**Push-along gear machine for children to build**

**Who it is for**
- A toy brand wants a wheeled machine that children aged four and over build from loose plug-together pieces, push across the floor and take apart again.
- The interest is in seeing gears work, so pushing it must make something happen well above the wheels.

**What it must do**
- Run on hand power alone, at a normal push of 0.3 m/s.
- Turn a raised part at least once in every 250 mm of travel.
- Have gears on that raised part that a finger can spin while the toy stands still.
- Let the same pieces be rebuilt into other machines.

**Size and mass**
- At most 265 mm wide, 255 mm long and 190 mm high, with every moving part at its furthest.
- At most 400 g.

**Handling and loads**
- No tools. No piece needs more than 50 N to put on or pull off.
- It can be picked up by its top without coming apart.
- It takes a child's brief lean of 50 N on the middle of the frame.
- It takes a 6 N fingertip pressing down on the far end of the raised part.

**Environment and standards**
- Indoor floors; pieces are rinsed in warm water.
- EN 71-1 for toys.

**Volume and making**
- 20,000 sets a year, made under contract by an injection-moulding shop.
- At most six moulds, all opening straight, with no side-moving cores.
- No factory assembly: the pieces are packed loose.

**Design reasoning**

## What the brief fixes

The child is the assembly line, so every joint is a hand joint and there are no screws, glue or loose axles. Six straight-opening moulds must make the whole machine, and the pieces must rebuild into others. That calls for a few kinds of piece on one cubic grid.

Two loads matter: 50 N on the middle of the frame, and 6 N on the end of the raised part. The second is smaller but has a long lever.

## Choices that set the layout

| Question | Options | Result |
|---|---|---|
| Grid pitch, all sizes scaled with it | 48, **54**, 60 mm | At 60 the machine is 267 mm wide, over the limit. At 48 the pin stress rises by (54/48)² = 1.27. |
| Turning a corner | spur and bevel gears, or **one finger-toothed gear** | The corner gear must mesh square with one neighbour and flat with another. Spur and bevel would need both on one pin. |
| Place of the mast | middle of the frame, or **rear beam** | In the middle, its gear's tips come within 0.4 mm of an inner front tyre, before the tyre is stretched. |
| Mast height | one tube, or **two** | One tube leaves 5.9 mm between the head's gears and the deck gears below, where fingers get caught. Two leave 41.9 mm. |
| Joining the mast tubes | a connector, or **a coupler** | A connector works, but its bare arms would spin at finger height. |
| Bearings | metal axles, or **moulded pins** | Axles add a loose piece and a retainer at each of 16 bearings. |

The frame has nine connectors and ten tubes, one of each in its tail, with a wheelbase of 108 mm. Five front wheels run on four pins.

A tyre covers a gear's teeth, so a driving gear cannot also be a wheel. At the left rear, a bare gear runs on the frame's pin, and a tube joins it face to face with the wheel outside it. The right side repeats this, so both rear wheels stand equally far out.

## From floor to head

The bare gear turns a deck gear at a right angle, and that turns the mast gear in a flat mesh. All have nine teeth, so the head turns once per wheel turn: π × 64.8 = 204 mm of travel. At 0.3 m/s that is 88 rpm.

- **Available torque:** at least a quarter of the 3.4 N weight, at a friction of 0.4 and a radius of 32.4 mm, gives about 11 mN·m before the tyre slips.
- **Needed torque:** the head and mast weigh about 0.95 N. At a friction of 0.35 and a hub radius of 3.5 mm, they need about 1 mN·m, plus mesh losses.
- **Starting:** the head's inertia is about 0.08 kg × (0.05 m)² = 2 × 10⁻⁴ kg·m². A start to full speed in under about 0.2 s makes the tyre slip, which also protects the teeth.

The head carries seven gears in one open train. No fixed gear meets them, so a finger can spin them at any time.

## One gear that meshes flat and square

The teeth are round-tipped fingers, 6.6 mm thick, on a 60.4 mm tip diameter. Tips reach 6.4 mm into a flat neighbour; shallower teeth risk locking in a dry mesh. Backlash is (18.85 − 2 × 6.6)/27 rad, or 12°, which suits a toy. For the square mesh, the gear's back stands 22 mm from the connector's centre, 2.6 mm beyond the other gear's root circle.

A solid gear would weigh about 15 g, so nineteen would take 285 g of the 400 g. The back is therefore hollow, with 1.3 mm walls round the teeth and a 1.8 mm face, for an estimated 6 to 7 g.

## Joints for a child's hand

**Bearing.** A gear's 5.4 mm bore runs dry on a 5.2 mm acetal pin. The slit head springs through a 4.9 mm bead in the bore, a catch of 0.15 mm a side. Sloped faces let it go on and come off, at an estimated 35 to 45 N.

**Tube joints.** Plugs and sockets are octagonal, so they carry torque. An octagon that is tight all round would depend on every flat being exact. Instead, two opposite flats are crowned to grip by 0.4 mm, and the tube springs slightly oval. The estimated push is 16 to 22 N.

**The pin under a fingertip.** The load acts 81 mm from the mast's axis: 6 × 81 = 486 N·mm. The pin's root is 5.3 mm across, with a section modulus of 14.7 mm³, so the plain bending stress is 33 MPa. The root fillet and the leaning mast raise this to an estimated 60 MPa, against acetal's yield of about 65.

## Five moulds

| Piece | Count | Material | Process and what it asks |
|---|---|---|---|
| Gear | 16 yellow, 3 black | PP | Injection moulded, parted at the back chamfer; two core pins meet at the bead, so it is no undercut |
| Tyre | 7 | TPE | Injection moulded; the soft band strips off its core |
| Connector | 12 | acetal | Injection moulded, parted through the pins; fins, slits and hollow plugs draw along one axis |
| Tube | 13 yellow, 4 black | PP | Injection moulded, parted at mid-length, with a core from each end |
| Coupler | 1 | acetal | Injection moulded, parted at the collar, with a core in each plug |

At 380,000 gears and 340,000 tubes a year, moulding is the plain choice. Acetal gives springy pins that run dry in polypropylene. Nothing is bought in, and there are no cables.

## Building it and taking it apart

1. Push the tyres over seven gears.
2. Build the rear and middle beams, the middle one with its blunt arms up, and link them with three tubes.
3. Add the forward tubes, then the front corners with their inner wheels.
4. Snap on the outer front wheels, then the rear bare gears, tubes and wheels, then the tail's tube, connector and gear.
5. Snap on the deck and mast gears, turning them until they mesh.
6. Add tube, coupler and tube, then the finished head.

Everything pulls apart in reverse, so a worn piece is simply swapped.

## Check against the brief

| Target | Verdict |
|---|---|
| Width 265 mm | Met: 240 mm over the rear hubs, 241 with bearing float |
| Length 255 mm | Met: about 232 mm with the head pointing rearward |
| Height 190 mm | Met: 167 mm |
| Mass 400 g | Estimated at 350 g; to be weighed |
| One turn in 250 mm | Met by gearing: 204 mm, unless the tyre slips |
| Finger-spun gears, hand power, rebuilding | Met: no fixed gear holds the head's train, the tyre can pass 11 mN·m where the head needs about 1 plus mesh losses, and all pieces share the 54 mm grid |
| Joint effort 50 N | Not met yet by the middle beam, which goes onto three tubes at once: 3 × 16 to 22 N = 48 to 66 N. The building order must change to fore-and-aft pairs, which close two joints at a time, at up to 44 N. The rest is to be tested, tyres included. A tube joint at the tight moulding limit could take 80 to 95 N, so each cavity's crowns must be tuned against a master tube |
| Lift by the top | To be tested. The chassis pulls with 2.6 N; a joint at the loose limit holds only 2.5 to 3 N. A jerk of 1 g doubles the pull, so the crowns' tuning must keep every joint above 5.2 N |
| 50 N lean | To be tested. The frame sags until the bare gears and the middle beam's three lower pins stand on the floor |
| 6 N fingertip | Missed, see below |
| Indoor floors | Not shown yet on rugs, see below |
| Warm rinse | Met: PP, acetal and TPE all stand warm water, and there is no metal to rust |
| EN 71-1 | To be tested. The coupler and the tubes are small parts, so the box needs an under-three warning |
| Six straight-opening moulds, loose packing | Met: five |
| 20,000 sets a year | Not shown yet: cavity numbers and cycle times are still to be worked out |

Weak spots that I must change before release or pass to testing. The model doesn't have all the changes yet: it still has the thinner pins with shorter prongs, the narrower bores, the thinner tyres and the building order listed above:

- **The head tips the toy.** Without a tail, about 1.6 N on the end of a head pointing rearward would tip it over (3.2 N × 40 mm / 81 mm). So the rear beam has a tail of about 19 g: a tube, a connector and a bare gear, which stands 81 mm behind the rear axle and just clear of the floor. The front wheels still lift, by 3 to 5 mm, until the tail stands on the floor. The mast is 88 mm from pin to head, and the finger presses on the end gear's top, 30 mm higher. The lean carries it out to 81 × cos 17° + 118 × sin 17° = 112 mm, and this rocking takes it about 4 mm further. At worst that is 51 mm past the line from a rear wheel to the tail, with the weight about 82 mm inside it: 6 × 51 = 306 N·mm against 3.4 × 82 = 279 N·mm, so the full fingertip can still tip the toy. The thicker pin below must hold the lean to 12°. That brings the finger in to 104 mm, or 43 mm past the line, and its moment down to 6 × 43 = 258 N·mm, to be proved by a tipping test.
- **The mast's pin has no margin.** Under the full fingertip, the prongs' roots may pass yield locally and take a slight set. The mast leans by an estimated 17° and is straightened by hand. The pins must be thicker, in wider bores, with prongs that are thicker but also longer, so that the bearing's push stays under 50 N; that push must be measured. Until then the 6 N need is missed. A 6 mm pin would bring the plain bending stress down to about 22 MPa, but prongs thickened in step would be about twice as stiff, and longer ones carry the mast's load further from their roots. Their thickness, length and catch have to be worked out together, on trial mouldings.
- **Drops.** A hard landing on the head, the tail or a rear wheel can break a pin. A stump could cut a child, so drop tests must show that the thicker pin holds.
- **Low gears.** Bare gears clear the floor by only 2.2 mm with round tyres, and by about 1 mm where a fitted tyre lies flat between two teeth, so they roll on it in firm play. The tail's gear stands square to the others and drags instead. A rug can reach them too, so running on every indoor floor isn't shown. Thicker tyres must lift the gears, with the tipping sum redone for the higher tail and the 50 N lean tested at the greater sag, and be tried on rugs.
- **Projections.** A child could fall on an upright pin, so the middle beam's three connectors stand blunt arm up. Free pins still point sideways, rearward and down, two of the rear beam's point up until the deck and mast gears are on, and the rear hubs stand 3.8 mm beyond their tyres. All need checking under EN 71-1.
- **Wear.** Push joints loosen in long play, so trials of repeated fitting must set the crowns' grip, to keep even a worn joint above the lift's 5.2 N.

design.py (build123d, millimetres) builds the pieces and their assembly, and ends with product, the parts list, where each made piece names the folder of its shop programs. Its other words: bodies: what moves as one, the first standing still; joins: how the copies of a body hold; joints: a tree, each at 0 in the pose drawn; couples: gears, screws, belts and cables; rolls: how it runs on the floor; order: each copy with the way it comes from, and how far; show: about six seconds of the product at work; along: threaded on before the wire is fixed; carries: the load of its use; yearly: how many are made in a year; spec: the ratings, loads, sizes and flows of such a product.

FILE: design.py
"""61 push-along gear machine: five kinds of moulding that plug together on one cubic grid."""
import math

from build123d import *


# ---- The building system
GRID = 54                  # from connector to connector, and from gear to gear
FLATS = 8                  # of every plug and socket
DRAFT = 1                  # degrees, on free walls, plugs and the gear's recess
SEAT_DRAFT = 0.5           # degrees, on the tube: so its end, which gives most, is gripped hardest
PLAY = 0.2                 # across flats between plug and socket, and on a bearing's diameter
GRIP = 0.4                 # across two opposite crowned flats, which spring the seated tube's end a little oval
CROWN = (PLAY + GRIP) / 2  # how far the middle of such a flat swells
CROSS_CROWN = 0.05         # on the two flats square to those: the oval tube closes on them
LEAD_IN = 0.3
COVE = 0.5                 # radius in inside corners

# ---- Tube
TUBE_LENGTH = 34.6
TUBE_AF = 18.2             # across flats at the ends
TUBE_BORE = 15.4           # across flats at the mouths

# ---- Cross connector: lengths from its centre
STOP = (GRID - TUBE_LENGTH) / 2    # where a tube butts
PLUG_AF = TUBE_BORE - PLAY         # at the stop
PLUG_LENGTH = 8.8
PLUG_WALL = 1.1            # at the rim of a hollow plug
PLUG_FLAT = PLUG_AF * math.tan(math.pi / FLATS)
FLUTE, FLUTE_DEPTH = 0.9, 0.35         # along each corner of a hollow plug
ARM_ROOT = (PLUG_AF - PLUG_WALL) / 2   # fins and posts start inside that wall
PIN_ARM = 16               # to the shoulder that a gear's hub bears on
WEB, FLANGE = 1.8, 1.4
SPINE = 3.6                # the web is thicker between the fins
FIN, FIN_OFFSET, FIN_DRAFT = 1.9, 1.9, 2
FIN_GAP = 2 * FIN_OFFSET - FIN + PLUG_AF * math.tan(math.radians(FIN_DRAFT))   # between their tips
FIN_CROWN = CROSS_CROWN / (1 - FIN_GAP / PLUG_FLAT)  # over that gap, so that each tip swells by the full CROSS_CROWN
POST_WIDTH, POST_FOOT, POST_LAND, POST_NECK = 4.4, 3.5, 1, 2.2

# ---- Bearing pin: a solid journal, and a barrel head that is slit down to it
PIN_D, PIN_LENGTH, JOURNAL = 5.2, 9.8, 6.4
PIN_FILLET = 0.8           # at its root
PAD_D, PAD = 7.2, 1.6      # it stands on a pad that bridges the fins
RAMP, NOSE = 10, 20        # degrees, behind and before the head's crest: a gear comes off and goes on by hand
BARB = 0.15                # on each side, behind the gear's bead: the short prongs pass it at about 2% strain
NECK_D, NECK_LENGTH, HEAD_LENGTH = PIN_D - 2 * BARB - PLAY, 0.3, 2.6
SLIT, SLIT_DEPTH = 1.2, 4
HEAD_START = PIN_ARM + PIN_LENGTH - HEAD_LENGTH

# ---- Gear: z = 0 is the hollow back of the teeth
TEETH = 9
TIP_R, ROOT_R = 30.2, 19.4     # the tips reach so far into their neighbour that a dry flat mesh doesn't lock itself
TOOTH, ROOT_ROUND = 6.6, 2.4   # a finger with parallel flanks and a round tip
GEAR_WIDTH, EDGE_ROUND = 10, 1.6
BACK_EDGE = 0.5            # chamfer round the back, where the teeth of a right-angle mesh pass closest
GEAR_WALL = 1.3
FACE_WALL = 1.8
PANEL_D, PANEL_DEPTH = 35, 0.3
RECESS_AF = TUBE_AF + PLAY
FLOOR = 1.8                # under the octagonal recess
BOSS_AF, BOSS_EDGE = RECESS_AF + 2 * GEAR_WALL, 0.6
RIB, RIB_HEIGHT = 0.8, 4
SLEEVE_D, SLEEVE_BORE = 10.6, 8
END_FLOAT = 0.2            # toward the shoulder; the head's ramp allows under 0.4 the other way
GEAR_BACK = (GRID - GEAR_WIDTH) / 2            # from its connector's centre; so far past ROOT_R that a right-angle mesh runs free at 5 degrees of camber
HUB_D, HUB_FILLET = 8.2, 0.8
HUB_LENGTH = GEAR_BACK - PIN_ARM - END_FLOAT
HUB_MOUTH = PIN_FILLET - END_FLOAT             # chamfer that clears the pin's root
BORE = PIN_D + PLAY
BEAD_D = NECK_D + PLAY                         # a ring in the bore that rides in the pin's neck
BEAD_TOP = HEAD_START + END_FLOAT - GEAR_BACK  # at the ramp's foot when the hub is on the shoulder
BORE_TOP = BEAD_TOP + (BORE - BEAD_D) / 2 / math.tan(math.radians(RAMP))   # a cone seats that ramp close to the prongs' root; their tips run free
GEAR_STACK = 2 * FLOOR + TUBE_LENGTH           # back to back, of two gears that face each other on a tube

# ---- Tyre: z = 0 is the open side
TYRE_D, TYRE_WIDTH = 64.8, 13.6
STRETCH = 1.2              # the bore is 2% under the gear's tips; the tyre is drawn round, as moulded
TYRE_BEAD = 0.4            # hooks over the teeth on the open side
SIDE_WALL, SIDE_BORE, SHOULDER = 2, 46, 1.5
TREAD_RIBS, TREAD_ROUND, TREAD_DEPTH, TREAD_WIDTH = 144, 0.6, 0.3, 10.4
NOTCHES, NOTCH_WIDTH, NOTCH_DEPTH, NOTCH_LENGTH = 12, 6.5, 2.7, 3

# ---- Coupler
COLLAR = 1.4

# ---- The build
AXLE_Z = TYRE_D / 2
HEAD_Z = AXLE_Z + GEAR_BACK + FLOOR + 2 * TUBE_LENGTH + COLLAR + STOP
# Degrees that each piece stands turned about its own axis; meshing gears have a tooth in the other's gap
HEAD_TURN, DECK_TURN, DRIVE_TURN, BARE_TURN = -14, 14, 26, 101
TAIL_TURN = 20                             # a tooth straight down, just clear of the floor
FRONT_TURNS = (3, 26, 33, 124)             # on the four front pins, from the left
YELLOW_TURNS, BLACK_TURNS, END_TURN = (47, 129, 15), (17, 1, 15), -75
TYRE_TURNS = (15, 9, 22, 17, 0, 26, 17)    # on their gears
GATE_DOWN = 180                            # a beam's tube has its gate mark underneath
RIGHT_REAR_FLATS = 3                       # that wheel is set round on its tube by so many flats


def taper(length, angle=SEAT_DRAFT):
    """How much narrower a drafted body gets over that length."""
    return 2 * length * math.tan(math.radians(angle))


def octagons(*rows, crowns=(0, 0), plane=Plane.XY):
    """The system's section, a flat toward +x, at each (across flats, height) above the plane; the flats toward x and toward y may be crowned."""
    sections, step = [], 360 / FLATS
    for across_flats, height in rows:
        corner = Vector(across_flats / 2, across_flats / 2 * math.tan(math.radians(step / 2)))
        points = []
        for k, crown in enumerate(2 * crowns):
            ridge = [Vector(across_flats / 2 + crown * across_flats / rows[0][0], 0)] if crown else []
            points += [point.rotate(Axis.Z, 2 * k * step) for point in (Vector(corner.X, -corner.Y), *ridge, corner)]
        with BuildSketch(plane.offset(height)) as section:
            Polygon(*points, align=None)
        sections.append(section.sketch)
    return sections


def plug_rows(across_flats, start, end, angle):
    """Rows of a plug that has that size at start and narrows to a lead-in at end."""
    tip = across_flats - taper(end - start, angle)
    return (across_flats, start), (tip + taper(LEAD_IN, angle), end - LEAD_IN), (tip - 2 * LEAD_IN, end)


def socket_rows(across_flats, start, end, angle):
    """Rows of a socket that has that size at start and widens to a lead-in at its mouth, end."""
    mouth = across_flats + taper(end - start, angle)
    return (across_flats, start), (mouth - taper(LEAD_IN, angle), end - LEAD_IN), (mouth + 2 * LEAD_IN, end)


def gear_outline(inset, z):
    """Nine finger teeth at height z, the first along +x; inset gives the line inside the wall."""
    inset += taper(z, DRAFT) / 2
    with BuildSketch(Plane.XY.offset(z)) as outline:
        Circle(ROOT_R - inset)
        with PolarLocations(TIP_R / 2, TEETH):
            SlotOverall(TIP_R - 2 * inset, TOOTH - 2 * inset)
        fillet([v for v in outline.vertices() if math.hypot(v.X, v.Y) < ROOT_R - inset + 0.1], ROOT_ROUND + inset)
    return outline.sketch


def bore_section():
    """Half the section of the bearing bore: a mouth at the hub's end, the journal's seat, the bead, and a cone for the pin's head. It widens both ways from the bead."""
    under = BEAD_TOP - NECK_LENGTH - (BORE - BEAD_D) / 2
    mouth = (BORE + taper(under + HUB_LENGTH - HUB_MOUTH)) / 2
    with BuildSketch(Plane.XZ) as section:
        Polygon((0, -HUB_LENGTH), (mouth + HUB_MOUTH, -HUB_LENGTH), (mouth, HUB_MOUTH - HUB_LENGTH), (BORE / 2, under), (BEAD_D / 2, BEAD_TOP - NECK_LENGTH),
                (BEAD_D / 2, BEAD_TOP), (BORE / 2, BORE_TOP), (0, BORE_TOP), align=None)
    return section.sketch


def gear_hollow():
    """The room in the gear's back: it runs into each tooth, round an octagonal boss, and over a rib from the boss to each tooth gap."""
    ceiling = GEAR_WIDTH - FACE_WALL
    with BuildPart() as room:
        loft([gear_outline(GEAR_WALL, 0), gear_outline(GEAR_WALL, ceiling)], ruled=True)
        loft(octagons((BOSS_AF - 2 * BOSS_EDGE, 0), (BOSS_AF, BOSS_EDGE), (BOSS_AF + taper(ceiling, DRAFT), ceiling)), ruled=True, mode=Mode.SUBTRACT)
        fillet(room.faces().sort_by(Axis.Z)[-1].edges(), COVE)
        with BuildSketch(Plane.YZ):
            with Locations((0, ceiling)):
                Trapezoid(RIB + taper(RIB_HEIGHT), RIB_HEIGHT, 90 - SEAT_DRAFT, rotation=180, align=(Align.CENTER, Align.MIN))
        rib = extrude(amount=ROOT_R, mode=Mode.PRIVATE)
        with PolarLocations(0, TEETH, 180 / TEETH):
            add(rib, mode=Mode.SUBTRACT)
    return room.part


def make_gear():
    """Wheel hub, drive gear and head gear alike: it runs on a pin behind, and takes a tube in front."""
    face, rim = GEAR_WIDTH, GEAR_WIDTH - PANEL_DEPTH
    with BuildPart() as gear:
        # Toothed shell, open at the back
        loft([gear_outline(BACK_EDGE, 0), gear_outline(0, BACK_EDGE), gear_outline(0, face)], ruled=True)
        fillet(gear.faces().sort_by(Axis.Z)[-1].edges(), EDGE_ROUND)
        add(gear_hollow(), mode=Mode.SUBTRACT)
        # Shallow round panel, and the recess that takes a tube
        with Locations((0, 0, face)):
            Cylinder(PANEL_D / 2, 2 * PANEL_DEPTH, mode=Mode.SUBTRACT)
        loft(octagons(*socket_rows(RECESS_AF, FLOOR, rim, DRAFT), crowns=(-CROWN, -CROSS_CROWN)), ruled=True, mode=Mode.SUBTRACT)
        # Sleeve in front and hub behind, with the bearing bore through them
        hub_lean, sleeve_lean = taper(HUB_LENGTH, DRAFT) / 2, taper(rim - FLOOR, DRAFT) / 2
        with BuildSketch(Plane.XZ):
            Polygon((0, -HUB_LENGTH), (HUB_D / 2, -HUB_LENGTH), (HUB_D / 2 + hub_lean, 0), (SLEEVE_D / 2 + sleeve_lean, FLOOR),
                    (SLEEVE_D / 2, rim), (SLEEVE_BORE / 2 + sleeve_lean, rim), (SLEEVE_BORE / 2, BORE_TOP), (0, BORE_TOP), align=None)
        revolve(axis=Axis.Z)
        fillet([e for e in gear.edges().filter_by(GeomType.CIRCLE) if abs(e.center().Z - FLOOR) < 0.01], COVE)
        fillet([e for e in gear.edges().filter_by(GeomType.CIRCLE) if abs(e.radius - HUB_D / 2 - hub_lean) < 0.01], HUB_FILLET)
        revolve(bore_section(), axis=Axis.Z, mode=Mode.SUBTRACT)
    return gear.part


def make_tyre():
    """A soft band that is stretched over a gear's teeth from either side."""
    outer, inner = TYRE_D / 2 - TREAD_DEPTH, TIP_R - STRETCH / 2
    with BuildPart() as tyre:
        # Band with a side wall that the gear seats on, and a bead that keeps it there
        lip = TYRE_WIDTH - SIDE_WALL - GEAR_WIDTH
        with BuildSketch(Plane.XZ) as section:
            Polygon((inner + LEAD_IN, 0), (outer, 0), (outer, TYRE_WIDTH), (SIDE_BORE / 2, TYRE_WIDTH), (SIDE_BORE / 2, TYRE_WIDTH - SIDE_WALL),
                    (inner, TYRE_WIDTH - SIDE_WALL), (inner, lip), (inner - TYRE_BEAD, lip - TYRE_BEAD), align=None)
            fillet(section.vertices().group_by(Axis.X)[-1].sort_by(Axis.Y)[-1], SHOULDER)
        revolve(axis=Axis.Z)
        # Fine ribs across the tread
        with BuildSketch():
            with PolarLocations(TYRE_D / 2 - TREAD_ROUND, TREAD_RIBS):
                Circle(TREAD_ROUND)
        extrude(amount=TREAD_WIDTH)
        # Notches round the shoulder
        with BuildSketch(Plane.XZ) as notch:
            Polygon((outer, TYRE_WIDTH - NOTCH_LENGTH), (outer, TYRE_WIDTH), (outer - NOTCH_DEPTH, TYRE_WIDTH), align=None)
        cutter = extrude(amount=NOTCH_WIDTH / 2, both=True, mode=Mode.PRIVATE)
        with PolarLocations(0, NOTCHES):
            add(cutter, mode=Mode.SUBTRACT)
    return tyre.part


def make_tube():
    """Its bore grips a connector's arm or the coupler; its outside is gripped by a gear's recess."""
    half = TUBE_LENGTH / 2
    with BuildPart() as tube:
        loft(octagons(*plug_rows(TUBE_AF + taper(half), 0, half, SEAT_DRAFT)), ruled=True)
        loft(octagons(*socket_rows(TUBE_BORE - taper(half), 0, half, SEAT_DRAFT)), ruled=True, mode=Mode.SUBTRACT)
        mirror(about=Plane.XY)
    return tube.part


def hollow_plug(stop):
    """An octagonal plug along +z that enters its tube up to stop; it stands on half a web."""
    end, root = stop + PLUG_LENGTH, PLUG_AF + taper(stop, DRAFT)
    bore = PLUG_AF - taper(PLUG_LENGTH, DRAFT) - 2 * PLUG_WALL
    floor = root / 2 / math.cos(math.pi / FLATS) - FLUTE_DEPTH
    with BuildPart() as plug:
        loft(octagons(*plug_rows(root, 0, end, DRAFT), crowns=(CROWN, CROSS_CROWN)), ruled=True)
        loft(octagons((bore - taper(end), WEB / 2), (bore, end)), ruled=True, mode=Mode.SUBTRACT)
        fillet(plug.edges().group_by(Axis.Z)[1], COVE)
        # A shallow flute down each corner
        with BuildSketch(Plane.XZ):
            Polygon((floor, 0), (root, 0), (root, end), (floor - taper(end, DRAFT) / 2, end), align=None)
        flute = extrude(amount=FLUTE / 2, both=True, mode=Mode.PRIVATE)
        with PolarLocations(0, FLATS, 180 / FLATS):
            add(flute, mode=Mode.SUBTRACT)
    return plug.part


def ribbed_arm(length):
    """The upper half of a plug along +x: a web with two edge flanges, which grip the tube, and two fins, which steady it."""
    standing = (Align.CENTER, Align.MIN)
    with BuildPart() as arm:
        # Web, spine, fins and flanges
        with BuildSketch(Plane.YZ.offset(ARM_ROOT)) as section:
            Rectangle(PLUG_AF, WEB / 2, align=standing)
            Rectangle(2 * FIN_OFFSET, SPINE / 2, align=standing)
            with GridLocations(2 * FIN_OFFSET, 0, 2, 1):
                Trapezoid(FIN, STOP, 90 - FIN_DRAFT, align=standing)
            with GridLocations(PLUG_AF, 0, 2, 1):
                Trapezoid(2 * FLANGE, PLUG_FLAT / 2, 90 - FIN_DRAFT, align=standing)
            levels = section.vertices().group_by(Axis.Y)
            fillet(levels[1] + levels[2], COVE)
        extrude(amount=length - ARM_ROOT)
        # The web runs on to the centre
        with BuildSketch():
            Rectangle(ARM_ROOT, PLUG_AF - FLANGE, align=(Align.MIN, Align.CENTER))
        extrude(amount=WEB / 2)
        # Trimmed to the crowned octagon, with draft on the end
        loft(octagons(*plug_rows(PLUG_AF + taper(STOP, DRAFT), 0, length, DRAFT), crowns=(CROWN, FIN_CROWN), plane=Plane.YZ), ruled=True, mode=Mode.INTERSECT)
        split(bisect_by=Plane.YZ.offset(length).rotated((0, -DRAFT, 0)), keep=Keep.BOTTOM)
    return arm.part


def snap_pin():
    """A bearing pin along +x. Its head is slit and flattened along the slit, so the two halves spring through the gear's bead."""
    tip, neck_r = PIN_ARM + PIN_LENGTH, NECK_D / 2
    ramp, nose = math.tan(math.radians(RAMP)), math.tan(math.radians(NOSE))
    crest = HEAD_LENGTH * nose / (ramp + nose)
    with BuildPart() as pin:
        # Barrel head, no wider than the journal
        with BuildSketch() as head:
            Polygon((HEAD_START, 0), (tip, 0), (tip, neck_r), (HEAD_START + crest, neck_r + crest * ramp), (HEAD_START, neck_r), align=None)
            fillet(head.vertices().group_by(Axis.X)[-1].sort_by(Axis.Y)[-1], LEAD_IN)
        revolve(axis=Axis.X)
        with BuildSketch(Plane.YZ.offset(HEAD_START)):
            SlotOverall(PIN_D, BEAD_D)
        extrude(amount=HEAD_LENGTH, mode=Mode.INTERSECT)
        # Pad, journal with the bore's taper, and neck
        with BuildSketch() as shank:
            Polygon((PIN_ARM - PAD, 0), (HEAD_START, 0), (HEAD_START, neck_r), (HEAD_START - NECK_LENGTH, neck_r), (PIN_ARM + JOURNAL, PIN_D / 2),
                    (PIN_ARM, (PIN_D + taper(JOURNAL)) / 2), (PIN_ARM, PAD_D / 2), (PIN_ARM - PAD, PAD_D / 2), align=None)
            fillet(shank.vertices().group_by(Axis.X)[1].sort_by(Axis.Y)[0], PIN_FILLET)
        revolve(axis=Axis.X)
        # Slit with a round end
        with BuildSketch():
            with Locations((tip, 0)):
                SlotOverall(2 * SLIT_DEPTH, SLIT)
        extrude(amount=PIN_D, both=True, mode=Mode.SUBTRACT)
    return pin.part


def corner_stop():
    """The upper half of the post between two arms, along +x; tubes butt on its two flanks and on its top."""
    corner, half = STOP * math.sqrt(2), POST_WIDTH / 2
    back = corner - half - POST_LAND
    with BuildPart() as post:
        with BuildSketch():
            Polygon((back, -half), (corner - half, -half), (corner, 0), (corner - half, half), (back, half), align=None)
            with Locations((ARM_ROOT, 0)):
                Rectangle(back - ARM_ROOT, POST_NECK, align=(Align.MIN, Align.CENTER))
        extrude(amount=STOP, taper=SEAT_DRAFT)
        with BuildSketch(Plane.XZ):
            Polygon((corner - half - LEAD_IN, STOP), (corner, POST_FOOT), (corner, STOP), align=None)
        extrude(amount=POST_WIDTH, both=True, mode=Mode.SUBTRACT)
    return post.part


def make_connector():
    """Hollow plugs along z, pins along +x, +y and -x, and a blunt arm along -y."""
    plug, post, pin = hollow_plug(STOP), corner_stop(), snap_pin()
    short_arm, long_arm = ribbed_arm(PIN_ARM), ribbed_arm(STOP + PLUG_LENGTH)
    with BuildPart() as connector:
        add(plug)
        with PolarLocations(0, 4, 45):
            add(post)
        with PolarLocations(0, 3, 0, 270):
            add(short_arm)
        add(long_arm, rotation=(0, 0, -90))
        mirror(about=Plane.XY)
        with PolarLocations(0, 3, 0, 270):
            add(pin)
    return connector.part


def make_coupler():
    """Two hollow plugs back to back, with a collar that shows between the tubes."""
    plug = hollow_plug(COLLAR / 2)
    with BuildPart() as coupler:
        loft(octagons((TUBE_AF, 0), (TUBE_AF - taper(COLLAR / 2, DRAFT), COLLAR / 2)), ruled=True)
        add(plug)
        mirror(about=Plane.XY)
    return coupler.part


# ---- Places on the grid
X, Y, Z = Vector(1, 0, 0), Vector(0, 1, 0), Vector(0, 0, 1)
LEFT, MIDDLE, RIGHT = -1, 0, 1
FRONT, REAR = -1, 1


def node(column, row):
    """A grid point of the frame."""
    return Pos(column * GRID, row * GRID, AXLE_Z)


def head_node(column):
    """A grid point of the head bar."""
    return Pos(0, REAR * GRID, HEAD_Z) * Rot(0, 0, HEAD_TURN) * Pos(column * GRID, 0, 0)


def facing(way, turn=0):
    """Lays a piece's z along way; its x starts upright (along +x on an upright axis) and is turned about way."""
    return Plane((0, 0, 0), x_dir=X if abs(way.Z) else Z, z_dir=way).location * Rot(0, 0, turn)


def on_pin(at, way, turn):
    """A gear on the pin that points that way."""
    return at * facing(way, turn) * Pos(0, 0, GEAR_BACK)


def tube_in(gear_place):
    return gear_place * Pos(0, 0, FLOOR + TUBE_LENGTH / 2)


def face_to_face(gear_place, flats=0):
    """The gear on the other end of that tube, set round by so many flats."""
    return gear_place * Pos(0, 0, GEAR_STACK) * Rot(0, 0, flats * 360 / FLATS) * Rot(180, 0, 0)


def tyre_over_face(gear_place, turn):
    return gear_place * Pos(0, 0, GEAR_WIDTH + SIDE_WALL - TYRE_WIDTH) * Rot(0, 0, turn)


def tyre_over_back(gear_place, turn):
    return gear_place * Pos(0, 0, TYRE_WIDTH - SIDE_WALL) * Rot(180, 0, 0) * Rot(0, 0, turn)


# Plugs and blunt arms enter a tube furthest, so at the frame's edge they take the tubes that are bent most
PINS_DOWNWARD = Rot(-90, 0, 0)                  # pins down, left and right: the blunt arm is up, where a child could fall on a pin
PINS_ACROSS = Rot(90, 0, 0)                     # pins up, left and right
PINS_REARWARD = Rot(0, 90, 0)                   # pins up, down and rear
PINS_LEFTWARD = Rot(0, 0, 90) * PINS_REARWARD   # pins up, down and left
PINS_OUTWARD = Rot(0, 0, -90)                   # pins front, rear and right
COLUMNS = (LEFT, MIDDLE, RIGHT)

front_left = on_pin(node(LEFT, FRONT), -X, FRONT_TURNS[0])
inner_left = on_pin(node(LEFT, FRONT), X, FRONT_TURNS[1])
inner_middle = face_to_face(inner_left)
inner_right = on_pin(node(RIGHT, FRONT), -X, FRONT_TURNS[2])
front_right = on_pin(node(RIGHT, FRONT), X, FRONT_TURNS[3])
drive_gear = on_pin(node(LEFT, REAR), -X, DRIVE_TURN)
rear_left = face_to_face(drive_gear)
bare_gear = on_pin(node(RIGHT, REAR), X, BARE_TURN)
rear_right = face_to_face(bare_gear, RIGHT_REAR_FLATS)
deck_gear = on_pin(node(LEFT, REAR), Z, DECK_TURN)
mast_gear = on_pin(node(MIDDLE, REAR), Z, HEAD_TURN)
tail_gear = on_pin(node(MIDDLE, 2 * REAR), Y, TAIL_TURN)   # props the toy against tipping back under a fingertip on the head; the full 6 N also needs a stiffer mast pin
yellow_row = [on_pin(head_node(column), -Y, turn) for column, turn in zip(COLUMNS, YELLOW_TURNS)]
black_row = [on_pin(head_node(column), Y, turn) for column, turn in zip(COLUMNS, BLACK_TURNS)]
end_gear = on_pin(head_node(RIGHT), X, END_TURN)
front_wheels, rear_wheels = [front_left, inner_left, inner_middle, inner_right, front_right], [rear_left, rear_right]

if __name__ == "__main__":
    gear, tyre, tube, connector, coupler = make_gear(), make_tyre(), make_tube(), make_connector(), make_coupler()
    assembly = Compound(children=[
        node(LEFT, FRONT) * connector,  # Connector-1
        node(RIGHT, FRONT) * connector,  # Connector-2
        node(LEFT, MIDDLE) * PINS_DOWNWARD * connector,  # Connector-3
        node(MIDDLE, MIDDLE) * PINS_DOWNWARD * connector,  # Connector-4
        node(RIGHT, MIDDLE) * PINS_DOWNWARD * connector,  # Connector-5
        node(LEFT, REAR) * PINS_LEFTWARD * connector,  # Connector-6
        node(MIDDLE, REAR) * PINS_ACROSS * connector,  # Connector-7
        node(RIGHT, REAR) * connector,  # Connector-8
        *[head_node(column) * PINS_OUTWARD * connector for column in COLUMNS],  # Connector
        node(MIDDLE, 2 * REAR) * connector,  # Connector-12
        *[node(column / 2, row) * facing(X, GATE_DOWN) * tube for row in (MIDDLE, REAR) for column in (LEFT, RIGHT)],  # Yellow tube
        *[node(column, REAR / 2) * facing(Y, GATE_DOWN) * tube for column in COLUMNS],  # Yellow tube
        *[node(column, FRONT / 2) * facing(Y, GATE_DOWN) * tube for column in (LEFT, RIGHT)],  # Yellow tube
        *[tube_in(place) * tube for place in (inner_left, drive_gear, bare_gear)],  # Yellow tube
        node(MIDDLE, 1.5 * REAR) * facing(Y, GATE_DOWN) * tube,  # Yellow tube-13
        tube_in(mast_gear) * tube,  # Black tube-1
        tube_in(mast_gear) * Pos(0, 0, TUBE_LENGTH + COLLAR) * tube,  # Black tube-2
        *[head_node(column / 2) * facing(X, GATE_DOWN) * tube for column in (LEFT, RIGHT)],  # Black tube
        tube_in(mast_gear) * Pos(0, 0, (TUBE_LENGTH + COLLAR) / 2) * coupler,  # Coupler-1
        *[place * gear for place in front_wheels + rear_wheels],  # Yellow gear
        drive_gear * gear,  # Yellow gear-8
        bare_gear * gear,  # Yellow gear-9
        deck_gear * gear,  # Yellow gear-10
        mast_gear * gear,  # Yellow gear-11
        *[place * gear for place in yellow_row],  # Yellow gear
        end_gear * gear,  # Yellow gear-15
        tail_gear * gear,  # Yellow gear-16
        *[place * gear for place in black_row],  # Black gear
        *[tyre_over_face(place, turn) * tyre for place, turn in zip(front_wheels, TYRE_TURNS)],  # Tyre
        *[tyre_over_back(place, turn) * tyre for place, turn in zip(rear_wheels, TYRE_TURNS[len(front_wheels):])],  # Tyre
    ])


# ---- How it holds together and moves
def copies(piece, *numbers):
    return [f"{piece}-{n}" for n in numbers]


def put(names, way=None, travel=GRID):
    """A step of the order: the pieces come in from that side."""
    return {"put": names} if way is None else {"put": names, "from": list(way), "travel": travel}


def axis_of(place):
    return Plane(place).z_dir


def wheel(number, tyre_side):
    """A tyre is stretched over its gear."""
    return {"group": f"wheel {number}", "steps": [put([f"Yellow gear-{number}"]), put([f"Tyre-{number}"], tyre_side)]}


def beam(name, connectors, tubes, along):
    """Three connectors in a row, on two tubes."""
    return {"group": name, "steps": [put([connectors[1]]), put([tubes[0]], -along), put([tubes[1]], along),
                                     put([connectors[0]], -along), put([connectors[2]], along)]}


BAR, ACROSS_BAR = axis_of(end_gear), axis_of(black_row[0])
ROLL = math.pi * TYRE_D    # travel for one turn of the head
FINGERTIP = 6              # newtons

# Body and joint: what carries it, its gear's place, its axis, the connector whose pin it runs on, and its copies, that gear first
ROTORS = {
    "left rear wheel": ("frame", drive_gear, X, 6, ["Yellow gear-8", "Yellow tube-11", "Yellow gear-6", "Tyre-6"]),
    "right rear wheel": ("frame", bare_gear, X, 8, ["Yellow gear-9", "Yellow tube-12", "Yellow gear-7", "Tyre-7"]),
    "left front wheel": ("frame", front_left, X, 1, ["Yellow gear-1", "Tyre-1"]),
    "inner wheel pair": ("frame", inner_left, X, 1, ["Yellow gear-2", "Tyre-2", "Yellow tube-10", "Yellow gear-3", "Tyre-3"]),
    "inner right wheel": ("frame", inner_right, X, 2, ["Yellow gear-4", "Tyre-4"]),
    "right front wheel": ("frame", front_right, X, 2, ["Yellow gear-5", "Tyre-5"]),
    "deck gear": ("frame", deck_gear, Z, 6, ["Yellow gear-10"]),
    "tail gear": ("frame", tail_gear, Y, 12, ["Yellow gear-16"]),
    "head": ("frame", mast_gear, Z, 7, ["Yellow gear-11", "Coupler-1", *copies("Black tube", 1, 2, 3, 4), *copies("Connector", 9, 10, 11)]),
    "end gear": ("head", end_gear, BAR, 11, ["Yellow gear-15"]),
    **{f"yellow gear {n + 1}": ("head", place, ACROSS_BAR, 9 + n, [f"Yellow gear-{12 + n}"]) for n, place in enumerate(yellow_row)},
    **{f"black gear {n + 1}": ("head", place, ACROSS_BAR, 9 + n, [f"Black gear-{1 + n}"]) for n, place in enumerate(black_row)},
}
# Follower, driver, ratio: nine teeth on nine throughout
MESHES = [("deck gear", "left rear wheel", 1), ("head", "deck gear", -1),
          ("yellow gear 3", "end gear", 1), ("yellow gear 2", "yellow gear 3", -1), ("yellow gear 1", "yellow gear 2", -1),
          ("black gear 3", "end gear", -1), ("black gear 2", "black gear 3", -1), ("black gear 1", "black gear 2", -1)]
# Each tube, and the two pieces that its ends are pushed onto or into
PLUGGED = {
    **{f"Yellow tube-{n}": copies("Connector", *ends) for n, ends in enumerate([(3, 4), (4, 5), (6, 7), (7, 8), (3, 6), (4, 7), (5, 8), (1, 3), (2, 5)], 1)},
    **{f"Yellow tube-{n}": copies("Yellow gear", *ends) for n, ends in enumerate([(2, 3), (8, 6), (9, 7)], 10)},
    "Yellow tube-13": copies("Connector", 7, 12),
    "Black tube-1": ["Yellow gear-11", "Coupler-1"],
    "Black tube-2": ["Coupler-1", "Connector-10"],
    "Black tube-3": copies("Connector", 9, 10),
    "Black tube-4": copies("Connector", 10, 11),
}
YELLOW, BLACK, GREY = "#ffc800 plastic", "black plastic", "#646467 plastic"

# No motor, cable or board: a hand pushes it, the left rear wheel turns the head, and a finger spins the head's gears.
product = {
    "name": "61 gear machine",
    "yearly": 20000,
    # Springy acetal pins run dry in polypropylene gears
    "pieces": {
        "Yellow gear": {"folder": "gear", "material": "PP", "finish": YELLOW},
        "Black gear": {"folder": "gear", "material": "PP", "finish": BLACK},
        "Tyre": {"folder": "tyre", "material": "TPE", "finish": "black rubber"},
        "Connector": {"folder": "connector", "material": "acetal (POM)", "finish": GREY},
        "Yellow tube": {"folder": "tube", "material": "PP", "finish": YELLOW},
        "Black tube": {"folder": "tube", "material": "PP", "finish": BLACK},
        "Coupler": {"folder": "coupler", "material": "acetal (POM)", "finish": GREY},
    },
    "bodies": {"frame": copies("Connector", *range(1, 9), 12) + copies("Yellow tube", *range(1, 10), 13),
               **{name: rotor[-1] for name, rotor in ROTORS.items()}},
    "joins": [*[[name, end, "press"] for name, ends in PLUGGED.items() for end in ends],
              *[[f"Tyre-{n}", f"Yellow gear-{n}", "press"] for n in range(1, 8)],
              *[[names[0], f"Connector-{pin}", "snap"] for _, _, _, pin, names in ROTORS.values()]],
    "joints": [{"name": name, "type": "hinge", "on": on, "moves": name, "at": list(place.position), "axis": list(axis)}
               for name, (on, place, axis, _, _) in ROTORS.items()],
    "couples": [{"follows": follower, "drive": driver, "ratio": ratio, "between": [ROTORS[follower][-1][0], ROTORS[driver][-1][0]]}
                for follower, driver, ratio in MESHES],
    "rolls": {"along": [0, -1, 0], "wheels": [["left rear wheel", "Tyre-6"], ["right rear wheel", "Tyre-7"], ["left front wheel", "Tyre-1"],
                                              ["inner wheel pair", "Tyre-2", "Tyre-3"], ["inner right wheel", "Tyre-4"], ["right front wheel", "Tyre-5"]]},
    "order": [
        *[wheel(n, side) for n, side in enumerate((-X, X, -X, -X, X, -X, X), 1)],
        beam("rear beam", copies("Connector", 6, 7, 8), copies("Yellow tube", 3, 4), X),
        beam("middle beam", copies("Connector", 3, 4, 5), copies("Yellow tube", 1, 2), X),
        beam("head bar", copies("Connector", 9, 10, 11), copies("Black tube", 3, 4), BAR),
        {"group": "left corner", "steps": [put(["Connector-1"]), put(["@wheel 2"], X), put(["Yellow tube-10"], X), put(["@wheel 3"], X)]},
        {"group": "right corner", "steps": [put(["Connector-2"]), put(["@wheel 4"], -X)]},
        {"group": "gear head", "steps": [
            put(["@head bar"]),
            *[put([name], -ACROSS_BAR) for name in copies("Yellow gear", 12, 13, 14)],
            *[put([name], ACROSS_BAR) for name in copies("Black gear", 1, 2, 3)],
            put(["Yellow gear-15"], BAR)]},
        put(["@rear beam"]),
        put(copies("Yellow tube", 5, 6, 7), -Y),
        put(["@middle beam"], -Y),
        put(copies("Yellow tube", 8, 9), -Y),
        put(["@left corner"], -Y),
        put(["@right corner"], -Y, 2 * GRID),
        put(["@wheel 1"], -X),
        put(["@wheel 5"], X),
        *[put([name], -X) for name in ("Yellow gear-8", "Yellow tube-11", "@wheel 6")],
        *[put([name], X) for name in ("Yellow gear-9", "Yellow tube-12", "@wheel 7")],
        *[put([name], Y) for name in ("Yellow tube-13", "Connector-12", "Yellow gear-16")],
        *[put([name], Z) for name in ("Yellow gear-10", "Yellow gear-11", "Black tube-1", "Coupler-1", "Black tube-2", "@gear head")],
    ],
    "show": [{"move": {"roll": ROLL}, "seconds": 2.5, "steady": True},
             {"move": {"end gear": 360}, "seconds": 1.5},
             {"move": {"roll": 0, "end gear": 720}, "seconds": 2.5, "steady": True}],
    # A child's brief lean on the middle beam, and a fingertip on the end of the head; both estimated.
    # In the lean the frame gives until the bare gears' tips and the middle beam's three lower pins stand on the floor
    "carries": [{"on": copies("Yellow tube", 1, 2), "newtons": 50}, {"on": ["Connector-11"], "newtons": FINGERTIP}],
    "spec": {"grams": 350,
             "loads": [{"on": "Yellow gear-15", "newtons": FINGERTIP, "way": list(-Z), "at": list((end_gear * Pos(0, 0, GEAR_WIDTH / 2)).position)}]},
}
